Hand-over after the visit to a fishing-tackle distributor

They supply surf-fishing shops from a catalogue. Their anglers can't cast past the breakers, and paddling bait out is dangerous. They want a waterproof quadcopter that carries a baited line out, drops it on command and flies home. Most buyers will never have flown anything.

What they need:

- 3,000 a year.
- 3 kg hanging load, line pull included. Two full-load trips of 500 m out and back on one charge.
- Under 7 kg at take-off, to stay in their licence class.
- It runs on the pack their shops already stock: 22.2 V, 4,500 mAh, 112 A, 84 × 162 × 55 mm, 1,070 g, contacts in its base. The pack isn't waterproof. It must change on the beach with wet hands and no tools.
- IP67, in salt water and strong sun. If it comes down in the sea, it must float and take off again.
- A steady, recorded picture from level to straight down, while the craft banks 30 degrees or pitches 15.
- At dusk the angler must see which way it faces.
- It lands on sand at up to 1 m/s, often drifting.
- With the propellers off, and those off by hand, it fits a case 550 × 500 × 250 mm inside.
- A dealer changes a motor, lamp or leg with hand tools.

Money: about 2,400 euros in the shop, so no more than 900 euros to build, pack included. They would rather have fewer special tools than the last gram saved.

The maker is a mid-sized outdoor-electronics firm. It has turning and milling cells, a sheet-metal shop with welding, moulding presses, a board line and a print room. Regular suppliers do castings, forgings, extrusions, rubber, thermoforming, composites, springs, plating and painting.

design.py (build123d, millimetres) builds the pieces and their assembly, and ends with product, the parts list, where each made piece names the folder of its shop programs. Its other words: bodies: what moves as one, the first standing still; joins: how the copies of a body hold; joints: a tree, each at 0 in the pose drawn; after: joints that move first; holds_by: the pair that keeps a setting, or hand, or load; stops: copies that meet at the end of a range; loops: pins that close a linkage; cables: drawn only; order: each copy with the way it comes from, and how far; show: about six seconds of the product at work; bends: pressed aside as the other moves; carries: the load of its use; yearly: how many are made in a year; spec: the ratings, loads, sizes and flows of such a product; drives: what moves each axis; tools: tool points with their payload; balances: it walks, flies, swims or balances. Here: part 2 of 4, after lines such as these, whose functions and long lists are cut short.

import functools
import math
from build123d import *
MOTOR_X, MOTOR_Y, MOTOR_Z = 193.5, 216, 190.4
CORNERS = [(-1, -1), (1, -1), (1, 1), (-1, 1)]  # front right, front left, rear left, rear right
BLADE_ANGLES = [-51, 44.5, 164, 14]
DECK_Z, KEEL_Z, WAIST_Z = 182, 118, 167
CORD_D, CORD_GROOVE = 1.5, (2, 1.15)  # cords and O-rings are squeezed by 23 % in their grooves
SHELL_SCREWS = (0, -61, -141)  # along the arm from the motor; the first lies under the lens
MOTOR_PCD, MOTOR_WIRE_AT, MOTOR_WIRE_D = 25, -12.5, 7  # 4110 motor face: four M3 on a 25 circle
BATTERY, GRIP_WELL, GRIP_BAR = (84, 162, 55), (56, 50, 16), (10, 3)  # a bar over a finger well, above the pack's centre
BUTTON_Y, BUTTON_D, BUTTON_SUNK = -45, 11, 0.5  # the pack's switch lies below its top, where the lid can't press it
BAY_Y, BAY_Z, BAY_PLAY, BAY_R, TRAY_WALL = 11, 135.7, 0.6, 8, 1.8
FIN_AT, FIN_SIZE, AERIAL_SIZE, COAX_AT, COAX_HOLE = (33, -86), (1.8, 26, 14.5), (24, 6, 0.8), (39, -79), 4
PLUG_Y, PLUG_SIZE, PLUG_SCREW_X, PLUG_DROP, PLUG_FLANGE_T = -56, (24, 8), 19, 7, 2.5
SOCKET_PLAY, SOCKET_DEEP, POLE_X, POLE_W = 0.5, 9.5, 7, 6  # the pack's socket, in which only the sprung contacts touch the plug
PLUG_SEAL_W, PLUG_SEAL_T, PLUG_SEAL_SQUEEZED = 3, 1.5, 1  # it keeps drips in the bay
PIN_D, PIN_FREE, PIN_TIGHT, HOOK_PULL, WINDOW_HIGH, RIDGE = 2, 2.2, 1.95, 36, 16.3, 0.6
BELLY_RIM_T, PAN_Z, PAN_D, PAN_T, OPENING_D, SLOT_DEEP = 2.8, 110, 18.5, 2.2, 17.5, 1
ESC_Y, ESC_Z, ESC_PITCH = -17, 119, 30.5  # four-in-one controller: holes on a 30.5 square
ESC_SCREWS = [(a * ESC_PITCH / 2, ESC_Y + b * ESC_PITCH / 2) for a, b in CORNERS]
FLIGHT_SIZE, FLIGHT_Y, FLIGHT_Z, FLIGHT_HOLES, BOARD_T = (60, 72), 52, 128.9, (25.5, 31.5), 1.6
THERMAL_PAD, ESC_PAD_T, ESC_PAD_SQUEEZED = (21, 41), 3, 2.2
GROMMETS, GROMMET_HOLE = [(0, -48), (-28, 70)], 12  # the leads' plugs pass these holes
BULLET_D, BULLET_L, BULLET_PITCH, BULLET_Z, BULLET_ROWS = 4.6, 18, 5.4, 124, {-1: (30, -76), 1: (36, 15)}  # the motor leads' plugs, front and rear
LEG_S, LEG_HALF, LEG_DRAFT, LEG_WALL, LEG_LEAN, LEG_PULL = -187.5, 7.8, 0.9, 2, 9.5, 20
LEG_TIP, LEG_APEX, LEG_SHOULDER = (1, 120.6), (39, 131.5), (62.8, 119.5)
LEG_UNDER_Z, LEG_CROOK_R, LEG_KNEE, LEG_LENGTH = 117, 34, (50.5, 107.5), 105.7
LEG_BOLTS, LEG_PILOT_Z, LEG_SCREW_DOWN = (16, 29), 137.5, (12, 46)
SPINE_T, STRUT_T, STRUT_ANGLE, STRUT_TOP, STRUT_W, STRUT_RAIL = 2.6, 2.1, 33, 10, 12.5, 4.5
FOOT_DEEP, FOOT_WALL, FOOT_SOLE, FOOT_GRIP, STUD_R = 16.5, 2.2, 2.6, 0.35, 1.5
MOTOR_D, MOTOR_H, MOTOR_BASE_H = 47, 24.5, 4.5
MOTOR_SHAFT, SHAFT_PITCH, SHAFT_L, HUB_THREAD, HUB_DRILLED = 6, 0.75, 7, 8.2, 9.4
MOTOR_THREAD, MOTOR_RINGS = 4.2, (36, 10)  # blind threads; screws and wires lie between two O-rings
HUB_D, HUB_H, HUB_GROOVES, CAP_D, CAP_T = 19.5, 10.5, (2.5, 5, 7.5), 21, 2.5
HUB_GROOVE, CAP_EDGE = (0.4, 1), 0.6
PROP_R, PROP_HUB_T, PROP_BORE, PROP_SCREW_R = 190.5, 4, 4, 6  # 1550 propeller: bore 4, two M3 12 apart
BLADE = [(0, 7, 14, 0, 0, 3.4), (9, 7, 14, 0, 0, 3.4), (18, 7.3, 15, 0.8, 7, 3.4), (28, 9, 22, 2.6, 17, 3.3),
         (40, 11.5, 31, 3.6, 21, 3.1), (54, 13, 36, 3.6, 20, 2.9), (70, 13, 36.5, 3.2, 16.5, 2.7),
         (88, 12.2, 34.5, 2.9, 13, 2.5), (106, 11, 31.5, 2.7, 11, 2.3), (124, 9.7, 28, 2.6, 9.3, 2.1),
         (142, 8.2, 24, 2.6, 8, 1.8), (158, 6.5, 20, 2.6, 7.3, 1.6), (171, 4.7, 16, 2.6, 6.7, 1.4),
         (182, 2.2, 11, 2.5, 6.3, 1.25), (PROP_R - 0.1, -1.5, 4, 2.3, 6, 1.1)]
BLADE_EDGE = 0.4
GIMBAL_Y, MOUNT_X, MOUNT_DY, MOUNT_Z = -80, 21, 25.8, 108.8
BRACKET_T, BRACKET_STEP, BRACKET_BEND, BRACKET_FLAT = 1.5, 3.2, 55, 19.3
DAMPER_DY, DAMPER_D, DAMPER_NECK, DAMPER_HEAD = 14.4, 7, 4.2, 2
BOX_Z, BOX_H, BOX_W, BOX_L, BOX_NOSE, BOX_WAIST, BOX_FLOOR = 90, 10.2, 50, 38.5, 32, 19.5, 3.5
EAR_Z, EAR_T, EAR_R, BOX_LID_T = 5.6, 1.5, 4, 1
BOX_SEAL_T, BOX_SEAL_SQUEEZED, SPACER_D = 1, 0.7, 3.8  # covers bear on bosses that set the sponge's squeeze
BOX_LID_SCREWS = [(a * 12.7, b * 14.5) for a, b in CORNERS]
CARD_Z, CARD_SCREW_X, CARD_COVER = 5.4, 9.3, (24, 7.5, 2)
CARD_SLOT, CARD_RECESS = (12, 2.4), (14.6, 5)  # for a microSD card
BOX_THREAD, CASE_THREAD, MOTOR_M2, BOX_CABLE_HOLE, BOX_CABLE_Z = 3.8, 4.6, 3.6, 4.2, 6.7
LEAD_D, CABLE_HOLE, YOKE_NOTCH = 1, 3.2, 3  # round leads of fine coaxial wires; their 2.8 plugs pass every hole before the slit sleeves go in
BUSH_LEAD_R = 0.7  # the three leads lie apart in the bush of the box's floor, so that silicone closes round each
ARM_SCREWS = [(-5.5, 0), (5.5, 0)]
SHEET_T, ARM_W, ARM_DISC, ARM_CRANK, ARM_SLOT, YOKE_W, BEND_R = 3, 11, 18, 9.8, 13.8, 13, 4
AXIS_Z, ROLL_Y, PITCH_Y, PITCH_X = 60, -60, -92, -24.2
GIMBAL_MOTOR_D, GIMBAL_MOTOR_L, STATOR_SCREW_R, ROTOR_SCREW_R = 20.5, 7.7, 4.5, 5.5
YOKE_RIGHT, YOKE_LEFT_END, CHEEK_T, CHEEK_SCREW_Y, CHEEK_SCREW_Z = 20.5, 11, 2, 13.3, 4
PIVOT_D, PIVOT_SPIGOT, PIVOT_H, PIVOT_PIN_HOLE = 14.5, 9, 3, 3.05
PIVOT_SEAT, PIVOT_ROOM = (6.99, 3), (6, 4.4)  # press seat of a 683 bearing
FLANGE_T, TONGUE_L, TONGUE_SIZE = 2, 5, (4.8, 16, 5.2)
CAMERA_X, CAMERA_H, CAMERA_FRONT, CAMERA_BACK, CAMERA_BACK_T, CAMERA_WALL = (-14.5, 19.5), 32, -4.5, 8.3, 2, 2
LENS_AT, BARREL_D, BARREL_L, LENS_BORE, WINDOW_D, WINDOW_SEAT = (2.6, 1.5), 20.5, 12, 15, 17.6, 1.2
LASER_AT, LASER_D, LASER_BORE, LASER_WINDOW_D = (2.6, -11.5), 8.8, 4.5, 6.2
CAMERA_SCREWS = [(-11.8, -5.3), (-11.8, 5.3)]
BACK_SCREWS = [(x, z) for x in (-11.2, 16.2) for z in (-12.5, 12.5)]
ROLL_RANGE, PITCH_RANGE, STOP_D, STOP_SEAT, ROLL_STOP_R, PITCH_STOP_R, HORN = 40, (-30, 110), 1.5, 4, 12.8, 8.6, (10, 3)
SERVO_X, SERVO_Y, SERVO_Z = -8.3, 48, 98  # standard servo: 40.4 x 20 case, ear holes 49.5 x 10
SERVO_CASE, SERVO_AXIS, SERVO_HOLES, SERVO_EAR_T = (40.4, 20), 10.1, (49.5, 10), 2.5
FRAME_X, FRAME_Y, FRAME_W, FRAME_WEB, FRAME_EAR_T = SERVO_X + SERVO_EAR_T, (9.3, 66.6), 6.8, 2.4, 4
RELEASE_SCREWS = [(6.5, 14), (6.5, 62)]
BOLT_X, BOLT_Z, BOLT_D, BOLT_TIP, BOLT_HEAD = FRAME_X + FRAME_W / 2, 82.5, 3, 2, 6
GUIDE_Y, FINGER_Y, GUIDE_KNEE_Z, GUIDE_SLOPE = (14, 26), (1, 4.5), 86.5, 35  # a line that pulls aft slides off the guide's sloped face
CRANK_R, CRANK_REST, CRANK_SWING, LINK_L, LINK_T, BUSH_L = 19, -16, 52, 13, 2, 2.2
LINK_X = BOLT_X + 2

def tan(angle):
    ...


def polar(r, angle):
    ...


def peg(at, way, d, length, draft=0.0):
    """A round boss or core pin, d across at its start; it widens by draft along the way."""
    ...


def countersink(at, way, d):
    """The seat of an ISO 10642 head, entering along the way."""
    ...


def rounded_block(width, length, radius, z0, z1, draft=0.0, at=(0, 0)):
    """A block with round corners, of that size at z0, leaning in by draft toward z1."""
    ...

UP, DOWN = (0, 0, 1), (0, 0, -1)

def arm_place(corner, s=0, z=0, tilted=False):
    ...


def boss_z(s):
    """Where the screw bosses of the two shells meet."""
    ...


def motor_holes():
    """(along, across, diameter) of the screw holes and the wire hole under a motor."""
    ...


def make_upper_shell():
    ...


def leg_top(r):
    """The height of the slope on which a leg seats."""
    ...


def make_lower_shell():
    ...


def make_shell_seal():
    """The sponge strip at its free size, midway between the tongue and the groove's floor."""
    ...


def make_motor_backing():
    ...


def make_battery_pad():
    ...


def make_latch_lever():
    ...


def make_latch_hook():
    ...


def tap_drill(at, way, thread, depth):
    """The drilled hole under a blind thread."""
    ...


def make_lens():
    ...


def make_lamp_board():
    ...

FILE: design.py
def make_flight_board():
    with BuildPart() as board:
        with BuildSketch():
            RectangleRounded(*FLIGHT_SIZE, 3)
            with GridLocations(2 * FLIGHT_HOLES[0], 2 * FLIGHT_HOLES[1], 2, 2):
                Circle(1.2, mode=Mode.SUBTRACT)
        extrude(amount=BOARD_T)
    return board.part


# Legs, braces and feet

LEG_DOWN, LEG_OUT, LEG_WAY = polar(1, LEG_LEAN - 90), polar(1, LEG_LEAN), polar(1, LEG_PULL)
LEG_DEEP = (Vector(LEG_SHOULDER) - Vector(LEG_KNEE)).dot(LEG_OUT)
LEG_END = Vector(LEG_KNEE) + LEG_DOWN * LEG_LENGTH
LEG_INNER = [Vector(LEG_TIP[0], LEG_UNDER_Z), Vector(LEG_CROOK_R, LEG_UNDER_Z), Vector(LEG_KNEE), LEG_END]
LEG_OUTER = [LEG_END + LEG_OUT * LEG_DEEP, Vector(LEG_SHOULDER), Vector(LEG_APEX), Vector(LEG_TIP)]


def upright(p, t=0):
    return Vector(p.X, t, p.Y)


def shifted(points, by):
    """A line of points moved to its left, with mitred corners."""
    ways = [(b - a).normalized().rotate(Axis.Z, 90) for a, b in zip(points, points[1:])]
    return [p + (m + n) * (by / (1 + m.dot(n))) for p, m, n in zip(points, ways[:1] + ways, ways + ways[-1:])]


def leg_taper(inset):
    """The leg's width: it narrows outward, which is its draft."""
    with BuildPart() as wedge:
        with BuildSketch(Plane.XY.offset(-10)):
            half = [(r, LEG_HALF - inset - r * tan(LEG_DRAFT)) for r in (-30, 100)]
            Polygon(*[(r, -t) for r, t in half], *half[::-1], align=None)
        extrude(amount=160)
    return wedge.part


def leg_body(inset):
    """The leg as a solid, or with inset the channel in it, which is open inward and at both ends."""
    outer = shifted(LEG_OUTER, inset)
    inner = shifted(LEG_INNER, -inset)
    if inset:
        outer[0], inner[-1] = outer[0] + LEG_DOWN, inner[-1] + LEG_DOWN
        outer[-1], inner[0] = outer[-1] + (outer[-1] - outer[-2]) * 0.04, inner[0] - Vector(1, 0)
    with BuildPart() as body:
        with BuildSketch(Plane.XZ) as side:
            Polygon(*inner, *outer, align=None)
            fillet(side.vertices().sort_by_distance(outer[1])[0], 15 - inset)
        extrude(amount=10, both=True)
        add(leg_taper(inset), mode=Mode.INTERSECT)
        back = Wire.make_polygon([upright(p) for p in outer[:3]], close=False)
        fillet([e for e in body.edges() if abs((e % 0.5).Y) < 0.5 and back.distance_to(Vector((e @ 0.5).X, 0, (e @ 0.5).Z)) < 2.5 and e.length > 8], 4.6 - inset)
    return body.part


def leg_screws():
    """Where the two screws that hold the brace cross the leg's open side."""
    return [upright(Vector(LEG_KNEE) + LEG_DOWN * d) for d in LEG_SCREW_DOWN]


def leg_band(near, far):
    """What lies between two depths from the leg's open side."""
    points = [*shifted(LEG_INNER, near), *shifted(LEG_INNER, far)[::-1]]
    return Solid.extrude(Face(Wire.make_polygon([upright(p, -10) for p in points])), (0, 20, 0))


def leg_moulding():
    way = upright(LEG_WAY)
    with BuildPart() as leg:
        add(leg_body(0))
        add(leg_body(LEG_WALL), mode=Mode.SUBTRACT)
        add([peg(p, way, 4.6, LEG_DEEP - 1, 1).cut(leg_band(-3, SPINE_T)) for p in leg_screws()])
        add([peg(p, way, 1.8, LEG_DEEP - 2.2, -0.3) for p in leg_screws()], mode=Mode.SUBTRACT)
    return leg.part


def make_leg():
    with BuildPart() as leg:
        add(leg_moulding())
        add([peg((r, 0, leg_top(r) + 2), DOWN, 3.2, 6) for r in LEG_BOLTS], mode=Mode.SUBTRACT)
    return leg.part


def strut_point(down, across):
    """A point of the brace's strut: down along its lower edge and across it."""
    return Vector(STRUT_TOP, LEG_UNDER_Z) + polar(down, STRUT_ANGLE - 90) + polar(across, STRUT_ANGLE)


def brace_gap():
    """The room between the brace's two lattice plates, less the web that ties them."""
    tie = strut_point(56.3, 0)
    with BuildPart() as gap:
        with BuildSketch(Plane.XZ):
            Polygon(*LEG_INNER, LEG_END - LEG_WAY * 95, Vector(LEG_TIP[0], LEG_UNDER_Z) - LEG_WAY * 25, align=None)
            with Locations(Location(tie, (0, 0, LEG_PULL))):
                Polygon((0.3, 0.3), (35, 0), (35, 2.9), (0.3, 2.6), align=None, mode=Mode.SUBTRACT)
        extrude(amount=10, both=True)
        add(leg_taper(LEG_WALL + 0.15 + STRUT_T), mode=Mode.INTERSECT)
    return gap.part


def brace_pins():
    """The two screw holes in the brace's spine, with their seats."""
    way = upright(LEG_WAY)
    return [peg(p + way * 0.5, -way, 4.6, 1.2) for p in leg_screws()] + [peg(p, way, 2.4, SPINE_T + 0.4) for p in leg_screws()]


def brace_moulding():
    back = shifted(LEG_INNER, SPINE_T)
    toe = LEG_INNER[2] + LEG_DOWN * 79.5
    with BuildPart() as brace:
        with BuildSketch(Plane.XZ):
            start = Vector(LEG_TIP[0] + 1, LEG_UNDER_Z)
            Polygon(start, strut_point(0, 0), toe, LEG_END, back[3], back[2], back[1], Vector(8, back[1].Y), start + Vector(0, 1.6), align=None)
        extrude(amount=7, both=True, taper=0.6)
        with BuildSketch(Plane.XZ):
            for down, length in ((27.5, 18), (46, 14)):
                with Locations(Location(strut_point(down, STRUT_W / 2), (0, 0, STRUT_ANGLE - 90))):
                    SlotOverall(length, 4.2)
            Polygon((16, LEG_UNDER_Z - 0.6), (21.3, LEG_UNDER_Z - 8.5), (25.5, LEG_UNDER_Z - 0.6), align=None)
            Polygon(strut_point(21, STRUT_W), strut_point(52, STRUT_W), LEG_INNER[2] + LEG_DOWN * 27 - LEG_OUT * 0.4,
                    LEG_INNER[2] - LEG_OUT * 0.4, Vector(LEG_CROOK_R - 1, LEG_UNDER_Z - 0.4), align=None)
            Polygon(strut_point(59, STRUT_RAIL), strut_point(84, STRUT_RAIL), LEG_INNER[2] + LEG_DOWN * 33.5 - LEG_OUT * 0.4, align=None)
        extrude(amount=8, both=True, mode=Mode.SUBTRACT)
        add(leg_taper(LEG_WALL + 0.15), mode=Mode.INTERSECT)
        add(brace_gap(), mode=Mode.SUBTRACT)
        add([peg((r, 0, LEG_UNDER_Z + 1), UP, 6.6, 14) & leg_body(LEG_WALL) for r in LEG_BOLTS])
        add(brace_pins(), mode=Mode.SUBTRACT)
    return brace.part


BRACE_HOLES = [(8, 5.4), *[(r, 3.2) for r in LEG_BOLTS]]


def make_brace():
    with BuildPart() as brace:
        add(brace_moulding())
        add([peg((r, 0, LEG_UNDER_Z), UP, d, 14) for r, d in BRACE_HOLES], mode=Mode.SUBTRACT)
    return brace.part


FOOT_HALF = LEG_HALF - (LEG_END.X + LEG_DEEP / 2) * tan(LEG_DRAFT)


def make_foot():
    """Origin in the middle of the leg's end, x outward."""
    with BuildPart() as foot:
        add(rounded_block(LEG_DEEP + 2 * FOOT_WALL, 2 * (FOOT_HALF + FOOT_WALL), 5.5, FOOT_DEEP, -FOOT_SOLE, 1.5))
        fillet(foot.edges().group_by(Axis.Z)[0], 1.8)
        with Locations((0, 0, 0.3 - FOOT_SOLE)):
            with PolarLocations(4.7, 6, 30):
                Sphere(STUD_R, rotation=(90, 0, 0))
            Sphere(STUD_R, rotation=(90, 0, 0))
        with BuildSketch() as socket:
            Rectangle(LEG_DEEP - 2 * FOOT_GRIP, 2 * (FOOT_HALF - FOOT_GRIP))
            fillet(socket.vertices().group_by(Axis.X)[-1], 4.6 - FOOT_GRIP)
            fillet(socket.vertices().group_by(Axis.X)[0], 0.6)
        extrude(amount=FOOT_DEEP, mode=Mode.SUBTRACT)
    return foot.part


# Rotors. Origin: the middle of the motor's mounting face.

def make_motor_base():
    with BuildPart() as base:
        with BuildSketch(Plane.XZ):
            Polygon((4, 0), (20.2, 0), (20.2, 0.6), (22.4, 0.9), (22.4, MOTOR_BASE_H), (7.5, MOTOR_BASE_H), (7.5, 19.5), (4.5, 19.5), (4.5, 15.5),
                    (3.6, 15.5), (3.6, 6), (4.5, 6), (4.5, 2), (4, 2), align=None)
        revolve(axis=Axis.Z)
        with Locations((0, 0, 3.6)):
            with PolarLocations(21, 12, 15):
                Box(6, 6.5, 3.6, mode=Mode.SUBTRACT)  # drain slots
        add([peg((s, t, 0), UP, 5, MOTOR_THREAD + 1) for s, t, _ in motor_holes()[:4]])
        add([peg((s, t, 0), UP, 3, MOTOR_THREAD) for s, t, _ in motor_holes()[:4]], mode=Mode.SUBTRACT)
        add(peg((MOTOR_WIRE_AT, 0, 0), UP, MOTOR_WIRE_D, 1), mode=Mode.SUBTRACT)  # the leads are potted in here
    return base.part


def make_motor_bearing():
    with BuildPart() as bearing:
        with BuildSketch(Plane.XZ):
            Polygon((2.02, 0), (2.8, 0), (2.8, 0.3), (3.8, 0.3), (3.8, 0), (4.5, 0), (4.5, 4), (3.8, 4), (3.8, 3.7), (2.8, 3.7), (2.8, 4), (2.02, 4), align=None)
        revolve(axis=Axis.Z)
    return bearing.part


def make_motor_windings():
    """The 41 x 10 stack with its 18 coils."""
    with BuildPart() as stator:
        with BuildSketch(Plane.XY.offset(8.5)):
            Circle(20.5)
            Circle(7.5, mode=Mode.SUBTRACT)
            with PolarLocations(16.5, 18, 10):
                Rectangle(10, 1.3, mode=Mode.SUBTRACT)
        extrude(amount=10)
        with Locations((0, 0, 13.5)):
            with PolarLocations(15.5, 18):
                Box(6.5, 2.8, 14.5)
    return stator.part


def make_motor_bell():
    with BuildPart() as bell:
        with BuildSketch(Plane.XZ):
            r = MOTOR_D / 2
            Polygon((0, 0.6), (3.2, 0.6), (3.2, 1.9), (2, 1.9), (2, 19.6), (2.8, 19.6), (2.8, 20.5), (9.5, 20.5), (10.5, 22.3), (20.5, 22.3), (22.3, 20.5),
                    (22.3, 5.3), (r, 5.3), (r, 20.3), (r - 0.3, 20.6), (r - 0.3, 22.8), (r - 2, MOTOR_H), (MOTOR_SHAFT / 2, MOTOR_H),
                    (MOTOR_SHAFT / 2, MOTOR_H + SHAFT_L - 0.5), (MOTOR_SHAFT / 2 - 0.5, MOTOR_H + SHAFT_L), (0, MOTOR_H + SHAFT_L), align=None)
        revolve(axis=Axis.Z)
        with Locations((0, 0, 13.5)):
            with PolarLocations(21.6, 22):
                Box(1.6, 4.6, 10)  # magnets
        with BuildSketch(*[Plane.YZ.rotated((0, 0, 30 * k)).offset(19) for k in range(12)]):
            with Locations((0, 21.8)):
                SlotOverall(7.5, 1.7)  # cooling slots
        extrude(amount=5, mode=Mode.SUBTRACT)
    return bell.part


def hub_profile():
    """(radius, height) of the hub's outside, from the spigot's end down."""
    r, spigot, top = HUB_D / 2, PROP_BORE / 2 - 0.02, HUB_H + PROP_HUB_T - 0.4
    return [(spigot - 0.4, top), (spigot, top - 0.4), (spigot, HUB_H), (r - 0.4, HUB_H), (r, HUB_H - 0.4), (r, 0.4), (r - 0.4, 0)]


def make_propeller_hub():
    with BuildPart() as hub:
        with BuildSketch(Plane.XZ):
            Polygon((0, 0), (0, hub_profile()[0][1]), *hub_profile(), align=None)
            with Locations(*[(HUB_D / 2, z) for z in HUB_GROOVES]):
                Rectangle(2 * HUB_GROOVE[0], HUB_GROOVE[1], mode=Mode.SUBTRACT)
        revolve(axis=Axis.Z)
        add([peg((0, 0, 0), UP, MOTOR_SHAFT, HUB_THREAD), peg((0, 0, 0), UP, MOTOR_SHAFT - SHAFT_PITCH, HUB_DRILLED)], mode=Mode.SUBTRACT)
        with Locations((-PROP_SCREW_R, 0, HUB_H), (PROP_SCREW_R, 0, HUB_H)):
            Hole(1.5)
    return hub.part


def make_propeller_cap():
    with BuildPart() as cap:
        Cylinder(CAP_D / 2, CAP_T, align=(Align.CENTER, Align.CENTER, Align.MIN))
        chamfer(cap.edges().group_by(Axis.Z)[-1], CAP_EDGE)
        with Locations((-PROP_SCREW_R, 0, CAP_T), (PROP_SCREW_R, 0, CAP_T)):
            Hole(1.6)
    return cap.part


def camber(row, hand, u):
    """The point of a blade's middle surface at u of the chord behind the leading edge."""
    r, lead, chord, z, pitch, _ = row
    return Vector(r, hand * (lead - chord * u), PROP_HUB_T / 2 + z - chord * u * tan(pitch) + min(pitch / 8, 1) * 0.12 * chord * u * (1 - u))


def blade_section(row, hand):
    steps, sides = (0, 0.06, 0.18, 0.35, 0.55, 0.78, 1), []
    for way in (1, -1):
        full = [0, 0.58, 0.92, 1, 0.84, 0.48, 0]
        points = [camber(row, hand, u) + Vector(0, 0, way * (BLADE_EDGE + (row[5] - BLADE_EDGE) * f) / 2) for u, f in zip(steps, full)]
        sides.append(Edge.make_spline(points, parameters=list(range(len(steps)))))
    return Wire([sides[0], Edge.make_line(sides[0] @ 1, sides[1] @ 1), sides[1], Edge.make_line(sides[1] @ 0, sides[0] @ 0)])


def make_propeller(hand):
    """hand 1 turns anticlockwise, seen from above."""
    blade = Solid.make_loft([blade_section(row, hand) for row in BLADE]).cut(peg((0, 0, -2), UP, HUB_D - 2, 8))
    with BuildPart() as propeller:
        Cylinder(HUB_D / 2, PROP_HUB_T, align=(Align.CENTER, Align.CENTER, Align.MIN))
        add([blade, blade.rotate(Axis.Z, 180)])
        with Locations((-PROP_SCREW_R, 0, PROP_HUB_T), (PROP_SCREW_R, 0, PROP_HUB_T)):
            Hole(1.6)
        Cylinder(PROP_BORE / 2, 3 * PROP_HUB_T, mode=Mode.SUBTRACT)
    return propeller.part


# Gimbal

def bent(path, thickness, radius):
    """The edge view of a strip bent along a middle line."""
    left, right = shifted(path, thickness / 2), shifted(path, -thickness / 2)
    face = Face(Wire.make_polygon(left + right[::-1]))
    for a, b, c, p, q in zip(path, path[1:], path[2:], left[1:], right[1:]):
        inner, outer = (p, q) if (b - a).cross(c - b).Z > 0 else (q, p)
        for corner, r in ((inner, radius), (outer, radius + thickness)):
            face = face.fillet_2d(r, [face.vertices().sort_by_distance(corner)[0]])
    return face


def bracket_path():
    """(y, z) from the middle of the bracket's underside."""
    knee, end = BRACKET_FLAT + BRACKET_STEP / tan(BRACKET_BEND), MOUNT_DY + 3.6
    half = [(BRACKET_FLAT, 0), (knee, BRACKET_STEP), (end, BRACKET_STEP)]
    return [Vector(y, z + BRACKET_T / 2) for y, z in [(-y, z) for y, z in half[::-1]] + half]


DAMPERS = [(a * MOUNT_X, b * DAMPER_DY) for a, b in CORNERS]
BRACKET_Z = MOUNT_Z - BRACKET_STEP - BRACKET_T
BRACKET_EAR, BRACKET_NOTCH, BRACKET_WINDOW = 8, 17.5, (33, 27)


def bracket_plan(stretch=0):
    """The bracket from above; with each end longer by stretch, its flat."""
    with BuildSketch() as plan:
        RectangleRounded(BOX_W, 2 * (bracket_path()[-1].X + stretch), 3.5)
        RectangleRounded(*BRACKET_WINDOW, 3, mode=Mode.SUBTRACT)
        with Locations((0, BRACKET_NOTCH + 10), (0, -BRACKET_NOTCH - 10)):
            RectangleRounded(BOX_W - 2 * BRACKET_EAR, 20, 1, mode=Mode.SUBTRACT)
        with Locations(*DAMPERS):
            Circle(DAMPER_NECK / 2, mode=Mode.SUBTRACT)
        with GridLocations(2 * MOUNT_X, 2 * (MOUNT_DY + stretch), 2, 2):
            Circle(1.4, mode=Mode.SUBTRACT)
    return plan.sketch


def make_gimbal_bracket():
    with BuildPart() as bracket:
        extrude(Plane.YZ * bent(bracket_path(), BRACKET_T, BRACKET_T), amount=BOX_W / 2, both=True)
        extrude(bracket_plan(), amount=8, both=True, mode=Mode.INTERSECT)
    return bracket.part


DAMPER_GAP = BRACKET_Z - BOX_Z - EAR_Z - EAR_T


def make_damper():
    """Origin under the box's ear."""
    r, neck, top = DAMPER_D / 2, DAMPER_NECK / 2, EAR_T + DAMPER_GAP
    with BuildPart() as damper:
        with BuildSketch(Plane.XZ):
            with BuildLine():
                Polyline((r - 0.7, EAR_T), (neck, EAR_T), (neck, 0), (r, 0), (r - 1, -DAMPER_HEAD), (1.1, -DAMPER_HEAD), (1.1, top + BRACKET_T + DAMPER_HEAD),
                         (r - 1, top + BRACKET_T + DAMPER_HEAD), (r - 0.3, top + BRACKET_T), (neck, top + BRACKET_T), (neck, top), (r - 0.7, top))
                ThreePointArc((r - 0.7, top), (r, EAR_T + DAMPER_GAP / 2), (r - 0.7, EAR_T))
            make_face()
        revolve(axis=Axis.Z)
    return damper.part


def cross(width, waist, nose, length, outside, inside):
    """Two crossed bars with rounded corners."""
    with BuildSketch() as plan:
        Rectangle(width, waist)
        Rectangle(nose, length)
        hollow = [v for v in plan.vertices() if abs(v.X) < width / 2 - 0.1 and abs(v.Y) < length / 2 - 0.1]
        tips = [v for v in plan.vertices() if abs(v.X) > width / 2 - 0.1 or abs(v.Y) > length / 2 - 0.1]
        fillet(tips, outside)
        fillet([plan.vertices().sort_by_distance(v)[0] for v in hollow], inside)
    return plan.sketch


BOX_TOP = BOX_H + BOX_SEAL_SQUEEZED


def box_plan():
    return cross(BOX_W, BOX_WAIST, BOX_NOSE, BOX_L, 1.5, 3.2)


def box_room():
    return cross(BOX_W - 4, BOX_WAIST - 4, 13.5, BOX_L - 4, 2.2, 1)

def make_gimbal_box():
    with BuildPart() as box:
        extrude(box_plan(), amount=BOX_H)
        with BuildSketch(Plane.XY.offset(EAR_Z)):
            RectangleRounded(BOX_W, BOX_L, EAR_R)
            with Locations(*DAMPERS):
                Circle(DAMPER_NECK / 2, mode=Mode.SUBTRACT)
        extrude(amount=EAR_T)
        extrude(Pos(0, 0, BOX_FLOOR) * box_room(), amount=BOX_H, mode=Mode.SUBTRACT)
        add([peg((x, y, BOX_H), UP, SPACER_D, BOX_SEAL_SQUEEZED) for x, y in BOX_LID_SCREWS])
        holes = [((x, y, BOX_TOP), DOWN, 2, BOX_THREAD) for x, y in BOX_LID_SCREWS] + [((x, -BOX_L / 2, CARD_Z), (0, 1, 0), 2, BOX_THREAD) for x in (-CARD_SCREW_X, CARD_SCREW_X)]
        add([cut(*hole) for hole in holes for cut in (peg, tap_drill)], mode=Mode.SUBTRACT)
        add([peg((x, y, 0), UP, 2, BOX_FLOOR) for x, y in ARM_SCREWS] + [peg((0, 0, 0), UP, CABLE_HOLE, BOX_FLOOR), peg((0, BOX_L / 2, BOX_CABLE_Z), (0, -1, 0), BOX_CABLE_HOLE, 2.5)], mode=Mode.SUBTRACT)
        for size, deep in ((CARD_SLOT, 4), (CARD_RECESS, BOX_SEAL_SQUEEZED)):
            with BuildSketch(Plane.XZ.offset(BOX_L / 2)):
                with Locations((0, CARD_Z)):
                    SlotOverall(*size)
            extrude(amount=-deep, mode=Mode.SUBTRACT)
    return box.part


def box_top(thickness, window):
    with BuildPart() as top:
        with BuildSketch():
            add(box_plan())
            with Locations(*BOX_LID_SCREWS):
                Circle(SPACER_D / 2 + 0.1 if window else 1.2, mode=Mode.SUBTRACT)
            if window:
                add(box_room(), mode=Mode.SUBTRACT)
        extrude(amount=thickness)
    return top.part


def make_gimbal_box_lid():
    return box_top(BOX_LID_T, False)


def make_gimbal_box_seal():
    return box_top(BOX_SEAL_T, True)


def make_card_cover():
    with BuildPart() as cover:
        with BuildSketch():
            RectangleRounded(*CARD_COVER[:2], 2)
        extrude(amount=CARD_COVER[2])
        for x in (-CARD_SCREW_X, CARD_SCREW_X):
            add([peg((x, 0, 0), UP, 2.2, CARD_COVER[2]), countersink((x, 0, CARD_COVER[2]), DOWN, 2)], mode=Mode.SUBTRACT)
    return cover.part


def make_card_seal():
    with BuildPart() as seal:
        with BuildSketch():
            SlotOverall(CARD_RECESS[0] - 0.4, CARD_RECESS[1] - 0.4)
        extrude(amount=BOX_SEAL_T)
    return seal.part


def arm_path():
    """(y, z) of the gimbal arm's middle line, from the middle of the box's underside."""
    y, z = ROLL_Y + SHEET_T / 2 - GIMBAL_Y, -SHEET_T / 2
    return [Vector(0, z), Vector(y - ARM_CRANK, z), Vector(y, z - ARM_CRANK), Vector(y, AXIS_Z - BOX_Z)]


def off_bar(r):
    """The angle from the yoke's bar at which a stop pin on this radius meets the bar's edge."""
    return math.degrees(math.asin((YOKE_W + STOP_D) / 2 / r))


ROLL_STOPS = [polar(ROLL_STOP_R, 90 + side * (90 - off_bar(ROLL_STOP_R) - ROLL_RANGE)) for side in (-1, 1)]  # (x, z) from the roll axis
PITCH_STOP_ANGLE = off_bar(PITCH_STOP_R) - PITCH_RANGE[0]
PITCH_STOP = polar(PITCH_STOP_R, PITCH_STOP_ANGLE)  # (y, z) from the pitch axis


def make_gimbal_arm():
    end = arm_path()[-1]
    with BuildPart() as arm:
        extrude(Plane.YZ * bent(arm_path(), SHEET_T, BEND_R), amount=ARM_W / 2, both=True)
        add([peg((0, 0, 0), DOWN, ARM_DISC, SHEET_T), peg((0, end.X - SHEET_T / 2, end.Y), (0, 1, 0), GIMBAL_MOTOR_D, SHEET_T)])
        add([peg((0, 0, 0), DOWN, CABLE_HOLE, SHEET_T), *[peg((x, y, 0), DOWN, 2.2, SHEET_T) for x, y in ARM_SCREWS],
             *[countersink((x, y, -SHEET_T), UP, 2) for x, y in ARM_SCREWS]], mode=Mode.SUBTRACT)
        for x in (-STATOR_SCREW_R, STATOR_SCREW_R):
            at = (x, end.X + SHEET_T / 2, end.Y)
            add([peg(at, (0, -1, 0), 2.2, SHEET_T), countersink(at, (0, -1, 0), 2)], mode=Mode.SUBTRACT)
        add([peg((p.X, end.X + SHEET_T / 2, end.Y + p.Y), (0, -1, 0), STOP_D, SHEET_T) for p in ROLL_STOPS], mode=Mode.SUBTRACT)
        with BuildSketch(Plane.XZ.offset(-end.X)):
            with Locations((0, end.Y + (ARM_SLOT - CABLE_HOLE) / 2)):
                RectangleRounded(CABLE_HOLE, ARM_SLOT, 0.6)  # the cable's way to the hollow shaft
        extrude(amount=SHEET_T / 2, both=True, mode=Mode.SUBTRACT)
    return arm.part


def make_gimbal_stator():
    """Origin on the mounting face; the axis is z."""
    with BuildPart() as stator:
        with BuildSketch(Plane.XZ):
            Polygon((2.55, 0), (GIMBAL_MOTOR_D / 2, 0), (GIMBAL_MOTOR_D / 2, 1.3), (6.5, 1.3), (6.5, 1.8), (8.3, 1.8), (8.3, 4), (2.55, 4), align=None)
        revolve(axis=Axis.Z)
        add([peg((x, 0, 0), UP, 2, MOTOR_M2) for x in (-STATOR_SCREW_R, STATOR_SCREW_R)], mode=Mode.SUBTRACT)
    return stator.part


def make_gimbal_rotor():
    with BuildPart() as rotor:
        with BuildSketch(Plane.XZ):
            r = GIMBAL_MOTOR_D / 2
            Polygon((1.75, 0.3), (2.5, 0.3), (2.5, 4.1), (8.6, 4.1), (8.6, 1.7), (r, 1.7), (r, GIMBAL_MOTOR_L), (1.75, GIMBAL_MOTOR_L), align=None)
        revolve(axis=Axis.Z)
        with Locations((-ROTOR_SCREW_R, 0, GIMBAL_MOTOR_L), (ROTOR_SCREW_R, 0, GIMBAL_MOTOR_L)):
            Hole(1, MOTOR_M2)
    return rotor.part


YOKE_Y = ROLL_Y - GIMBAL_MOTOR_L


def yoke_path():
    """(x, y) of the yoke's middle line, from the middle of the roll motor's face."""
    left, right, back, axis = PITCH_X + SHEET_T / 2, YOKE_RIGHT + SHEET_T / 2, -SHEET_T / 2, PITCH_Y - YOKE_Y
    return [Vector(left, axis + YOKE_LEFT_END), Vector(left, back), Vector(right, back), Vector(right, axis)]


def horn_plan():
    """The pitch stop's horn on the yoke's end: (rearward, upward) from the pitch axis."""
    with BuildSketch() as plan:
        with Locations(Rot(0, 0, PITCH_STOP_ANGLE + PITCH_RANGE[1]) * Pos(HORN[0] / 2, (STOP_D + HORN[1]) / 2)):
            RectangleRounded(*HORN, 0.8)
    return plan.sketch


def make_yoke():
    axis = PITCH_Y - YOKE_Y
    with BuildPart() as yoke:
        extrude(bent(yoke_path(), SHEET_T, BEND_R), amount=YOKE_W / 2, both=True)
        add([peg((0, 0, 0), (0, -1, 0), GIMBAL_MOTOR_D, SHEET_T), peg((YOKE_RIGHT, axis, 0), (1, 0, 0), PIVOT_D, SHEET_T)])
        extrude(Plane((YOKE_RIGHT, axis, 0), (0, 1, 0), (1, 0, 0)) * horn_plan(), amount=SHEET_T)
        add([peg((0, 0, 0), (0, -1, 0), CABLE_HOLE, SHEET_T), peg((YOKE_RIGHT, axis, 0), (1, 0, 0), PIVOT_SPIGOT, SHEET_T)], mode=Mode.SUBTRACT)
        with BuildSketch(Plane.YZ.offset(PITCH_X)):
            with Locations((axis + YOKE_LEFT_END, 0)):
                SlotOverall(2 * YOKE_NOTCH, CABLE_HOLE)  # the leads' way to the cheek's slot
        extrude(amount=SHEET_T, mode=Mode.SUBTRACT)
        for x in (-ROTOR_SCREW_R, ROTOR_SCREW_R):
            add([peg((x, 0, 0), (0, -1, 0), 2.2, SHEET_T), countersink((x, -SHEET_T, 0), (0, 1, 0), 2)], mode=Mode.SUBTRACT)
        add([peg((PITCH_X, axis + CHEEK_SCREW_Y, z), (1, 0, 0), 2, SHEET_T) for z in (-CHEEK_SCREW_Z, CHEEK_SCREW_Z)], mode=Mode.SUBTRACT)
    return yoke.part


def cheek_plan():
    with BuildSketch() as plan:
        Circle(GIMBAL_MOTOR_D / 2)
        with Locations(((CHEEK_SCREW_Y + 3.7) / 2, 0)):
            RectangleRounded(CHEEK_SCREW_Y + 3.7, YOKE_W + 1.5, 1.5)
        with Locations((6.5, 0)):
            SlotOverall(13 + CABLE_HOLE, CABLE_HOLE, mode=Mode.SUBTRACT)  # the cable's way to the hollow shaft
    return plan.sketch


CHEEK_HOLES = [(0, -STATOR_SCREW_R), (0, STATOR_SCREW_R), (CHEEK_SCREW_Y, -CHEEK_SCREW_Z), (CHEEK_SCREW_Y, CHEEK_SCREW_Z)]


def make_yoke_cheek():
    """It carries the pitch motor. Origin on the pitch axis, x rearward, z outward."""
    with BuildPart() as cheek:
        extrude(cheek_plan(), amount=CHEEK_T)
        for x, y in CHEEK_HOLES:
            add([peg((x, y, 0), UP, 2.2, CHEEK_T), countersink((x, y, CHEEK_T), DOWN, 2)], mode=Mode.SUBTRACT)
    return cheek.part


MOTOR_COVER = (17, 0.5)


def make_motor_cover():
    with BuildPart() as cover:
        Cylinder(MOTOR_COVER[0] / 2, MOTOR_COVER[1], align=(Align.CENTER, Align.CENTER, Align.MIN))
    return cover.part


def pivot_profile():
    """(radius, height) round the pivot housing's outside, from its spigot's end."""
    spigot, top = PIVOT_SPIGOT / 2 - 0.02, SHEET_T + PIVOT_H
    return [(spigot - 0.3, 0), (spigot, 0.3), (spigot, SHEET_T), (PIVOT_D / 2, SHEET_T), (PIVOT_D / 2, top - 0.6), (PIVOT_D / 2 - 0.6, top)]


def make_pivot_housing():
    with BuildPart() as housing:
        with BuildSketch(Plane.XZ):
            Polygon(*pivot_profile(), (0, SHEET_T + PIVOT_H), (0, PIVOT_ROOM[1]), (PIVOT_ROOM[0] / 2, PIVOT_ROOM[1]), (PIVOT_ROOM[0] / 2, PIVOT_SEAT[1]),
                    (PIVOT_SEAT[0] / 2, PIVOT_SEAT[1]), (PIVOT_SEAT[0] / 2, 0), align=None)
        revolve(axis=Axis.Z)
    return housing.part


def tongue_plan():
    with BuildSketch() as plan:
        SlotOverall(TONGUE_SIZE[1] - 0.06, TONGUE_SIZE[0] - 0.06, rotation=90)
    return plan.sketch


def make_camera_flange():
    """It joins the pitch motor's bell to the camera. Origin on the bell's face."""
    with BuildPart() as flange:
        Cylinder(GIMBAL_MOTOR_D / 2, FLANGE_T, align=(Align.CENTER, Align.CENTER, Align.MIN))
        with BuildSketch(Plane.XY.offset(FLANGE_T)):
            add(tongue_plan())
        extrude(amount=TONGUE_L)
        add(peg((0, 0, 0), UP, CABLE_HOLE, 9), mode=Mode.SUBTRACT)
        for x in (-ROTOR_SCREW_R, ROTOR_SCREW_R):
            add([peg((x, 0, 0), UP, 2.2, FLANGE_T), countersink((x, 0, FLANGE_T), DOWN, 2)], mode=Mode.SUBTRACT)
        add([peg((-3, z, x - CAMERA_X[0] + FLANGE_T), (1, 0, 0), 2, 6) for x, z in CAMERA_SCREWS], mode=Mode.SUBTRACT)
    return flange.part


def camera_plan():
    """The case's outline, seen from the front, about the pitch axis."""
    with BuildSketch() as plan:
        with Locations((sum(CAMERA_X) / 2, 0)):
            RectangleRounded(CAMERA_X[1] - CAMERA_X[0], CAMERA_H, 3)
        with Locations((LENS_AT[0], CAMERA_H / 2)):
            Trapezoid(22, 3.2, 50)
        fillet(plan.vertices().filter_by(lambda v: abs(v.Y - CAMERA_H / 2) < 0.01 and abs(v.X - LENS_AT[0]) < 11), 3.2)
    return plan.sketch


def camera_room():
    with BuildSketch() as plan:
        with Locations((LENS_AT[0], 0)):
            RectangleRounded(20.4, CAMERA_H - 3.6, 2.2)
    return plan.sketch


def barrel_plan():
    with BuildSketch() as plan:
        for at, d in ((LENS_AT, BARREL_D), (LASER_AT, LASER_D)):
            with Locations(at):
                Circle(d / 2)
        fillet(plan.vertices().filter_by(lambda v: LASER_AT[1] + 1 < v.Y < LENS_AT[1] - 1), 2.2)
    return plan.sketch


CASE_DEEP, CASE_REAR = CAMERA_BACK - CAMERA_FRONT, CAMERA_BACK + BOX_SEAL_SQUEEZED


def make_camera_case():
    """Origin on the pitch axis, z forward."""
    front, mouth = -CAMERA_FRONT, BARREL_L - CAMERA_FRONT
    with BuildPart() as case:
        extrude(Pos(0, 0, -CAMERA_BACK) * camera_plan(), amount=CASE_DEEP)
        extrude(Pos(0, 0, front) * barrel_plan(), amount=BARREL_L)
        extrude(Pos(0, 0, -CAMERA_BACK) * camera_room(), amount=CASE_DEEP - CAMERA_WALL, mode=Mode.SUBTRACT)
        for at, bore, seat in ((LENS_AT, LENS_BORE, WINDOW_D), (LASER_AT, LASER_BORE, LASER_WINDOW_D)):
            with Locations((*at, mouth)):
                CounterBoreHole(bore / 2, seat / 2, WINDOW_SEAT, BARREL_L + 3)
        with BuildSketch(Plane.YZ.offset(CAMERA_X[0])):
            SlotOverall(TONGUE_SIZE[1], TONGUE_SIZE[0])
        extrude(amount=TONGUE_SIZE[2], mode=Mode.SUBTRACT)
        add([peg((CAMERA_X[0], 0, 0), (1, 0, 0), CABLE_HOLE, 10), peg((CAMERA_X[1], 0, 0), (-1, 0, 0), PIVOT_PIN_HOLE, 10)], mode=Mode.SUBTRACT)
        add(peg((CAMERA_X[1], PITCH_STOP.Y, -PITCH_STOP.X), (-1, 0, 0), STOP_D, STOP_SEAT), mode=Mode.SUBTRACT)
        for x, y in CAMERA_SCREWS:
            add([peg((x, y, front), DOWN, 2.2, front + 3), countersink((x, y, front), DOWN, 2)], mode=Mode.SUBTRACT)
        add([peg((x, y, -CASE_REAR), UP, SPACER_D, BOX_SEAL_SQUEEZED) for x, y in BACK_SCREWS])
        add([cut((x, y, -CASE_REAR), UP, 2, CASE_THREAD) for x, y in BACK_SCREWS for cut in (peg, tap_drill)], mode=Mode.SUBTRACT)
    return case.part


def make_camera_back():
    with BuildPart() as back:
        extrude(camera_plan(), amount=CAMERA_BACK_T)
        for x, y in BACK_SCREWS:
            add([peg((x, y, 0), UP, 2.2, CAMERA_BACK_T), countersink((x, y, 0), UP, 2)], mode=Mode.SUBTRACT)
    return back.part


def make_camera_seal():
    with BuildPart() as seal:
        with BuildSketch():
            add(camera_plan())
            add(camera_room(), mode=Mode.SUBTRACT)
            with Locations(*BACK_SCREWS):
                Circle(SPACER_D / 2 + 0.1, mode=Mode.SUBTRACT)
        extrude(amount=BOX_SEAL_T)
    return seal.part


# Bait release

SERVO_MIDDLE = SERVO_Y + SERVO_AXIS - SERVO_CASE[0] / 2
SERVO_SCREWS = [(SERVO_MIDDLE + a * SERVO_HOLES[0] / 2, SERVO_Z + b * SERVO_HOLES[1] / 2) for a, b in CORNERS]
CRANK_PIN = Vector(SERVO_Y, SERVO_Z) + polar(CRANK_R, CRANK_REST - 90)
BOLT_EYE = Vector(CRANK_PIN.X - math.sqrt(LINK_L ** 2 - (BOLT_Z - CRANK_PIN.Y) ** 2), BOLT_Z)


def pin_guide(start):
    return peg((BOLT_X, GUIDE_Y[1], BOLT_Z), (0, -1, 0), BOLT_D + 0.15, GUIDE_Y[1] - start, 0.5)


def release_frame_moulding():
    low, window = SERVO_Z - 12.2, (SERVO_CASE[0] + 0.5, SERVO_CASE[1] + 0.5)
    face = Plane.YZ.offset(FRAME_X)
    with BuildPart() as frame:
        with BuildSketch(face) as side:
            Polygon((FRAME_Y[0], PAN_Z), (FRAME_Y[0], 99), (FINGER_Y[0], 92), (FINGER_Y[0], BOLT_Z - 3.6), (FINGER_Y[1], BOLT_Z - 3.6), (FINGER_Y[1], 89.7), (GUIDE_Y[0], 89.7),
                    (GUIDE_Y[0], GUIDE_KNEE_Z), (GUIDE_Y[0] + (GUIDE_KNEE_Z - BOLT_Z + 3.6) * tan(GUIDE_SLOPE), BOLT_Z - 3.6),
                    (GUIDE_Y[1], BOLT_Z - 3.6), (GUIDE_Y[1], low + 0.4), (FRAME_Y[1], low + 0.4), (FRAME_Y[1], PAN_Z), align=None)
            fillet(side.vertices().filter_by(lambda v: v.Y < 100), 1.2)
        extrude(amount=FRAME_W, taper=0.6)
        with BuildSketch(face):
            with Locations(*[(y, PAN_Z - FRAME_EAR_T / 2) for _, y in RELEASE_SCREWS]):
                Rectangle(8, FRAME_EAR_T)
        extrude(amount=RELEASE_SCREWS[0][0] + 3.8 - FRAME_X, taper=0.6)
        with BuildSketch(face):
            with Locations((SERVO_MIDDLE, SERVO_Z)):
                Rectangle(*window)
        extrude(amount=20, taper=-0.6, mode=Mode.SUBTRACT)
        with BuildSketch(face.offset(FRAME_WEB)):
            with Locations(*[(y, SERVO_Z) for y, _ in SERVO_SCREWS[:2]]):
                RectangleRounded(4.2, 3.6, 0.8)
            Polygon((FINGER_Y[0] + 1.6, 91.1), (FRAME_Y[0] + 1, 91.1), (FRAME_Y[0] + 1, 97.6), align=None)
        extrude(amount=FRAME_W, taper=-1, mode=Mode.SUBTRACT)
        add([peg((FRAME_X, y, z), (1, 0, 0), 2.35, FRAME_W) for y, z in SERVO_SCREWS], mode=Mode.SUBTRACT)
        add(pin_guide(FINGER_Y[0]), mode=Mode.SUBTRACT)
    return frame.part


def make_release_frame():
    with BuildPart() as frame:
        add(release_frame_moulding())
        add([peg((x, y, PAN_Z), DOWN, 3.4, FRAME_EAR_T) for x, y in RELEASE_SCREWS], mode=Mode.SUBTRACT)
    return frame.part


BOLT_L, BOLT_LEAD = BOLT_EYE.X - BOLT_TIP, 0.6


def make_release_pin():
    """Origin at the eye; the tip points to +z."""
    with BuildPart() as pin:
        with BuildSketch(Plane.XZ):
            r, head = BOLT_D / 2, BOLT_HEAD / 2
            Polygon((0, -head), (head, -head), (head, head), (r, head), (r, BOLT_L - BOLT_LEAD), (r - BOLT_LEAD, BOLT_L), (0, BOLT_L), align=None)
        revolve(axis=Axis.Z)
        with Locations((LINK_X - BOLT_X + 1, 0, 0)):
            Box(2, 8, 8, mode=Mode.SUBTRACT)
        add(peg((-4, 0, 0), (1, 0, 0), 2, 8), mode=Mode.SUBTRACT)
    return pin.part


LINK_HOLE, BUSH_D, BUSH_BORE = 3.9, 3.6, 2.05


def make_release_link():
    with BuildPart() as link:
        with BuildSketch():
            SlotCenterToCenter(LINK_L, 6.6)
            with Locations((-LINK_L / 2, 0), (LINK_L / 2, 0)):
                Circle(LINK_HOLE / 2, mode=Mode.SUBTRACT)
        extrude(amount=LINK_T)
    return link.part


def make_link_bush():
    with BuildPart() as bush:
        with BuildSketch():
            Circle(BUSH_D / 2)
            Circle(BUSH_BORE / 2, mode=Mode.SUBTRACT)
        extrude(amount=BUSH_L)
    return bush.part


def make_servo_case():
    """Origin under the ears, on the output's axis; the longer end lies toward -x."""
    mid = SERVO_AXIS - SERVO_CASE[0] / 2
    with BuildPart() as case:
        add(rounded_block(*SERVO_CASE, 1, -26.7, 10, 0, (mid, 0)))
        with BuildSketch():
            with Locations((mid, 0)):
                RectangleRounded(54.5, SERVO_CASE[1] - 1, 1.6)
                with GridLocations(*SERVO_HOLES, 2, 2):
                    Circle(2.2, mode=Mode.SUBTRACT)
        extrude(amount=SERVO_EAR_T)
        add([peg((0, 0, 10), UP, 13, 1.6), peg((-8, 0, 10), UP, 10, 1.2)])
        add(peg((0, 0, 11.6), DOWN, 6, 2), mode=Mode.SUBTRACT)
        add([peg((mid + a * 17, b * 6.8, -26.7), UP, 4, 1) for a, b in CORNERS], mode=Mode.SUBTRACT)  # wells of the case screws
    return case.part


SPLINE_TOP, HORN_TOP = 15.4, 16.9


def spline(play):
    """The 25-tooth spline of a standard servo."""
    return Polygon(*[polar((2.95 if k % 2 else 2.7) + play, 7.2 * k) for k in range(50)], align=None, mode=Mode.PRIVATE)


def make_servo_output():
    with BuildPart() as output:
        with BuildSketch(Plane.XY.offset(9.7)):
            add(spline(0))
        extrude(amount=SPLINE_TOP - 9.7)
        with Locations((0, 0, SPLINE_TOP)):
            Hole(1.5, 5)
    return output.part


def make_servo_arm():
    """The arm points to +x."""
    face = LINK_X + BUSH_L - SERVO_X
    with BuildPart() as arm:
        add([peg((0, 0, 12.1), UP, 9, HORN_TOP - 12.1), peg((CRANK_R, 0, face), UP, 5, 15.5 - face)])
        with BuildSketch(Plane.XY.offset(13)):
            Polygon((0, -4), (CRANK_R, -2.4), (CRANK_R, 2.4), (0, 4), align=None)
        extrude(amount=2.5)
        with BuildSketch(Plane.XY.offset(SPLINE_TOP)):
            add(spline(0.02))
        extrude(amount=-4, mode=Mode.SUBTRACT)
        add([peg((CRANK_R, 0, face), UP, 2, 7), peg((0, 0, SPLINE_TOP), UP, 3.2, 2)], mode=Mode.SUBTRACT)
    return arm.part


# Bought units and standard parts, to their outer sizes

def make_battery():
    """Origin under the middle. The socket lies in the underside, the grip and the button on top."""
    top = BATTERY[2]
    with BuildPart() as pack:
        add(rounded_block(*BATTERY[:2], BAY_R - 0.5, 0, top))
        fillet(pack.edges().group_by(Axis.Z)[-1], 2)
        chamfer(pack.edges().group_by(Axis.Z)[0], 1.2)
        add(rounded_block(*GRIP_WELL[:2], 6, top - GRIP_WELL[2], top), mode=Mode.SUBTRACT)
        add(rounded_block(GRIP_WELL[0] + 4, GRIP_BAR[0], 1, top - GRIP_BAR[1], top))
        add(peg((0, BUTTON_Y - BAY_Y, top), DOWN, BUTTON_D, BUTTON_SUNK), mode=Mode.SUBTRACT)
        add(rounded_block(*[size + 2 * SOCKET_PLAY for size in PLUG_SIZE], 1.5, 0, SOCKET_DEEP, 0, (0, PLUG_Y - BAY_Y)), mode=Mode.SUBTRACT)
        add([rounded_block(POLE_W, 2, 0.2, 1, SOCKET_DEEP, 0, (a * POLE_X, PLUG_Y - BAY_Y + b * (PLUG_SIZE[1] / 2 + 1))) for a, b in CORNERS])
    return pack.part


def make_battery_plug():
    """Origin on the flange's top."""
    with BuildPart() as plug:
        add([rounded_block(2 * PLUG_SCREW_X + 7, PLUG_SIZE[1] + 2 * PLUG_SEAL_W, 2, -PLUG_FLANGE_T, 0), rounded_block(*PLUG_SIZE, 1, -7.4, PLUG_DROP + TRAY_WALL + 9)])
        chamfer(plug.edges().group_by(Axis.Z)[-1], 0.9)  # it finds the pack within the bay's play
        add([peg((x, 0, 0), DOWN, 3.2, PLUG_FLANGE_T) for x in (-PLUG_SCREW_X, PLUG_SCREW_X)], mode=Mode.SUBTRACT)
    return plug.part


def make_speed_controller():
    """Origin under the board, whose heat spreader reaches down to the pad on the belly plate."""
    with BuildPart() as esc:
        add([rounded_block(46, 46, 3, 0, BOARD_T), rounded_block(22, 42, 1, PAN_Z + PAN_T + ESC_PAD_SQUEEZED - ESC_Z, 0)])
        with Locations((0, 0, 2.2)):
            with GridLocations(6.5, 6.5, 3, 5):
                Box(5, 5, 1.2)
        add([peg((-10, 0, 7.4), (1, 0, 0), 9.6, 20), rounded_block(11, 4, 0.3, BOARD_T, 4.6, 0, (0, 21))])  # bulk capacitor, socket
        add([peg((x, y - ESC_Y, -1), UP, 3.2, 4) for x, y in ESC_SCREWS], mode=Mode.SUBTRACT)
    return esc.part


def make_thermal_pad():
    with BuildPart() as pad:
        add(rounded_block(*THERMAL_PAD, 1, 0, ESC_PAD_T))
    return pad.part


def make_module(width, length, can):
    """A small board with its shield can or patch aerial."""
    with BuildPart() as module:
        add([rounded_block(width, length, 1.5, 0, 1.6), rounded_block(width - 4, length - 4, 1, 1.6, 1.6 + can)])
    return module.part


def make_disc(d, thickness):
    with BuildPart() as disc:
        Cylinder(d / 2, thickness, align=(Align.CENTER, Align.CENTER, Align.MIN))
    return disc.part


def make_film(width, length, thickness):
    with BuildPart() as film:
        add(rounded_block(width, length, 1, 0, thickness))
    return film.part


def make_gimbal_controller():
    with BuildPart() as board:
        extrude(cross(BOX_W - 5, BOX_WAIST - 5, 12.5, BOX_L - 12, 2, 1.5), amount=1.2)
        add([rounded_block(7, 7, 0.3, 1.2, 2.6, 0, (x, 0)) for x in (-15, 15)] + [rounded_block(12, 10, 0.3, 1.2, 2.8, 0, (0, -8))])
        add([rounded_block(*size, 0.3, 1.2, 3.4, 0, place) for size, place in (((3, 5), (-9, 0)), ((3, 5), (9, 0)), ((5, 2.4), (0, 7.4)), ((7, 3), (0, 11.3)))])  # sockets
        add([peg((x, 0, 0), UP, d, 2) for x, d in ((0, 4), (ARM_SCREWS[0][0], 3), (ARM_SCREWS[1][0], 3))], mode=Mode.SUBTRACT)
    return board.part


def make_camera_module():
    """Origin on the front wall's inner face."""
    with BuildPart() as module:
        add([rounded_block(14, 19, 2, -5.5, -4), rounded_block(14, 17, 2, -4, 0), peg((0, 0, 0), UP, 12, 7), peg((0, 0, 7), UP, 14, 5)])
        add(rounded_block(3, 5, 0.3, -8.5, -5.5, 0, (2, -LENS_AT[1])))  # socket
    return module.part


def make_grommet(hole, wall, bore, lip):
    """Origin on the wall's outer face. Its waist is a tenth wider than the hole."""
    waist = 1.1 * hole / 2
    with BuildPart() as grommet:
        with BuildSketch(Plane.XZ):
            Polygon((bore / 2, -2 * lip), (waist, -2 * lip), (waist + 1.3 * lip, 0), (waist, 0), (waist, wall), (waist + lip, wall), (waist - lip, wall + 2 * lip),
                    (bore / 2, wall + 2 * lip), align=None)
        revolve(axis=Axis.Z)
    return grommet.part


def make_screw(d, length, head, tall, kind):
    """Origin where the head bears; a countersunk head's top."""
    r, tip = d / 2, 0.8 * d if kind == "tapping" else 0.12 * d
    shank = [(0, -length), (0.1 * d if kind == "tapping" else r - tip, -length), (r, tip - length)]
    crown_ = {"sunk": [(r, -tall), (head / 2, 0), (0, 0)], "cap": [(r, 0), (head / 2, 0), (head / 2, tall - 0.2), (head / 2 - 0.2, tall), (0, tall)]}
    dome = [(r, 0), (head / 2, 0), (head / 2, tall * (0.15 if kind == "button" else 0.55)), (head * 0.42, tall * (0.55 if kind == "button" else 0.82)), (head * 0.25, tall), (0, tall)]
    with BuildPart() as screw:
        with BuildSketch(Plane.XZ):
            Polygon(*shank, *crown_.get(kind, dome), align=None)
        revolve(axis=Axis.Z)
        with BuildSketch(Plane.XY.offset(0 if kind == "sunk" else tall)):
            if kind in ("tapping", "pan"):
                Rectangle(0.5 * head, 0.12 * head)
                Rectangle(0.12 * head, 0.5 * head)
            else:
                RegularPolygon(0.37 * d + 0.08 * d * (kind == "cap"), 6)
        extrude(amount=-0.55 * tall, mode=Mode.SUBTRACT)
    return screw.part


def make_pin(d, length, bore=0):
    with BuildPart() as pin:
        Cylinder(d / 2, length, align=(Align.CENTER, Align.CENTER, Align.MIN))
        chamfer(pin.edges().filter_by(GeomType.CIRCLE), 0.1 * d)
        if bore:
            add(peg((0, 0, 0), UP, bore, length), mode=Mode.SUBTRACT)
    return pin.part


def make_sleeve(bore, outside, low, high):
    with BuildPart() as sleeve:
        with BuildSketch(Plane.XY.offset(low)):
            Circle(outside / 2)
            Circle(bore / 2, mode=Mode.SUBTRACT)
        extrude(amount=high - low)
    return sleeve.part


def lead_in_bush(k):
    return polar(BUSH_LEAD_R, 90 - 120 * k)


def make_arm_bush():
    """Origin on the gimbal box's underside."""
    with BuildPart() as bush:
        with BuildSketch(Plane.XY.offset(-SHEET_T)):
            Circle((CABLE_HOLE + 0.2) / 2)
            with Locations(*[lead_in_bush(k) for k in (-1, 0, 1)]):
                Circle(LEAD_D / 2, mode=Mode.SUBTRACT)
        extrude(amount=SHEET_T + BOX_FLOOR)
    return bush.part


def make_nut(d, flats, high):
    with BuildPart() as nut:
        with BuildSketch():
            RegularPolygon(flats / 2, 6, major_radius=False)
            Circle(d / 2, mode=Mode.SUBTRACT)
        extrude(amount=high)
    return nut.part


def make_o_ring(bore, cord):
    with BuildPart() as ring:
        Torus((bore + cord) / 2, cord / 2)
    return ring.part


# Places

def facing(at, way, across=None):
    """A place whose z points along the way."""
    return Location(Plane(Vector(at), x_dir=across, z_dir=way))


def motor_place(corner):
    return arm_place(corner, 0, MOTOR_Z, tilted=True)


def rotor_place(k):
    return motor_place(CORNERS[k]) * Rot(0, 0, BLADE_ANGLES[k] - arm_place(CORNERS[k]).orientation.Z)


def sides(*values):
    return [side * v for v in values for side in (-1, 1)]


def bullet_at(corner, k):
    """The middle of a motor wire's plug; k is -1, 0 or 1, outward."""
    x, y = BULLET_ROWS[corner[1]]
    return Vector(corner[0] * (x + k * BULLET_PITCH), y, BULLET_Z)


FLIP = Rot(180, 0, 0)
FORWARD, BACK, LEFT, RIGHT = (0, -1, 0), (0, 1, 0), (1, 0, 0), (-1, 0, 0)
RED, BLACK = (0, 2), (1, 3)  # the rotors that turn anticlockwise, and clockwise
PROP_Z = MOTOR_H + HUB_H
PAN_FLOOR, TRAY_FLOOR = PAN_Z + PAN_T, BAY_Z - TRAY_WALL
VIDEO_Y, RADIO_SIZE, RADIO_Y, AERIAL_Z = -80, (26, 10, 2), (-99.5, 101), DECK_Z + FIN_SIZE[2] - AERIAL_SIZE[1] / 2 - 0.5
AERIAL_X = FIN_AT[0] + FIN_SIZE[0] / 2 - (AERIAL_Z - DECK_Z + 0.5) * tan(1)
FLIGHT, PLUG_Z = Pos(0, FLIGHT_Y, FLIGHT_Z) * Rot(0, 180, 0), TRAY_FLOOR - PLUG_DROP
LEGS = [arm_place(corner, LEG_S) for corner in CORNERS]
FOOT = Pos(upright(LEG_END + LEG_OUT * (LEG_DEEP / 2))) * Rot(0, -LEG_LEAN, 0)
BOX = Pos(0, GIMBAL_Y, BOX_Z)
CARD = facing((0, GIMBAL_Y - BOX_L / 2, BOX_Z + CARD_Z), FORWARD, LEFT)
ROLL = facing((0, ROLL_Y, AXIS_Z), FORWARD, LEFT)
CHEEK = facing((PITCH_X, PITCH_Y, AXIS_Z), RIGHT, BACK)
PITCH = facing((PITCH_X, PITCH_Y, AXIS_Z), LEFT, BACK)
PIVOT = facing((YOKE_RIGHT, PITCH_Y, AXIS_Z), LEFT)
CAMERA = facing((0, PITCH_Y, AXIS_Z), FORWARD, LEFT)
CAMERA_REAR, WINDOW_Z = -CASE_REAR - CAMERA_BACK_T, BARREL_L - CAMERA_FRONT - WINDOW_SEAT
SERVO = facing((SERVO_X, SERVO_Y, SERVO_Z), LEFT, BACK)
CRANK = SERVO * Rot(0, 0, CRANK_REST - 90)
LINK_ENDS = [facing((x, p.X, p.Y), out) for x, p, out in ((LINK_X + BUSH_L, BOLT_EYE, LEFT), (LINK_X, CRANK_PIN, RIGHT))]
SEAL_SINK, CORD_SINK, WASHER_T = (BOX_SEAL_T - BOX_SEAL_SQUEEZED) / 2, CORD_GROOVE[1] / 2, 0.3

if __name__ == "__main__":
    def tapping(d, length):
        return make_screw(d, length, *{2.2: (4.2, 1.83), 2.9: (5.5, 2.41)}[d], "tapping")

    def sunk(d, length):
        return make_screw(d, length, 2.24 * d, 0.62 * d, "sunk")

    def button(d, length):
        return make_screw(d, length, *{2.5: (4.7, 1.4), 3: (5.7, 1.65)}[d], "button")

    shell_screw, short_screw, leg_bolt = tapping(2.9, 13), tapping(2.9, 9.5), tapping(2.9, 19)
    lamp_screw, brace_screw, side_screw = tapping(2.2, 6.5), tapping(2.2, 9.5), tapping(2.2, 13)
    m2x5, m2x6 = sunk(2, 5), sunk(2, 6)
    m25x6, m3x6, m3x10, m3x12 = button(2.5, 6), button(3, 6), button(3, 10), button(3, 12)
    pan_m2x4, pan_m2x6, pan_m2x16, nut = *[make_screw(2, length, 4, 1.6, "pan") for length in (4, 6, 16)], make_nut(2, 4, 1.6)
    o_ring, insert, grommet, aerial = make_o_ring(3, 1), make_sleeve(2, 3, -4, 0), make_grommet(GROMMET_HOLE, PAN_T, 3, 0.7), make_film(*AERIAL_SIZE)
    side_ring, outer_ring, inner_ring, washer = make_o_ring(2.2, 1), *[make_o_ring(bore, CORD_D) for bore in MOTOR_RINGS], make_sleeve(2.2, 5, 0, WASHER_T)
    hinge_pin, lever_pin, hook_pin = [make_pin(PIN_D, length, 1.4) for length in (30, 32, 40)]
    roll_stop, backing, battery_pad = make_pin(STOP_D, 12, 1), make_motor_backing(), make_battery_pad()
    bullet, radio = make_sleeve(2.4, BULLET_D, -BULLET_L / 2, BULLET_L / 2), make_module(*RADIO_SIZE)
    lever, hook, lens, lamp_board = make_latch_lever(), make_latch_hook(), make_lens(), make_lamp_board()
    leg, brace, foot = make_leg(), make_brace(), make_foot()
    base, bearing, windings, bell = make_motor_base(), make_motor_bearing(), make_motor_windings(), make_motor_bell()
    hub, cap, propeller_ccw, propeller_cw = make_propeller_hub(), make_propeller_cap(), make_propeller(1), make_propeller(-1)
    damper, stator, rotor, motor_cover, bush = make_damper(), make_gimbal_stator(), make_gimbal_rotor(), make_motor_cover(), make_link_bush()
    link_way = CRANK_PIN - BOLT_EYE

    assembly = Compound(children=[
        Location() * make_upper_shell(),  # Upper shell-1
        Location() * make_lower_shell(),  # Lower shell-1
        Location() * make_shell_seal(),  # Shell seal-1

        *[arm_place(c, s, boss_z(s) - 2.6) * FLIP * shell_screw for c in CORNERS for s in SHELL_SCREWS],  # Shell screw
        *[arm_place(c, s, boss_z(s) - 0.39) * o_ring for c in CORNERS for s in SHELL_SCREWS],  # Screw seal
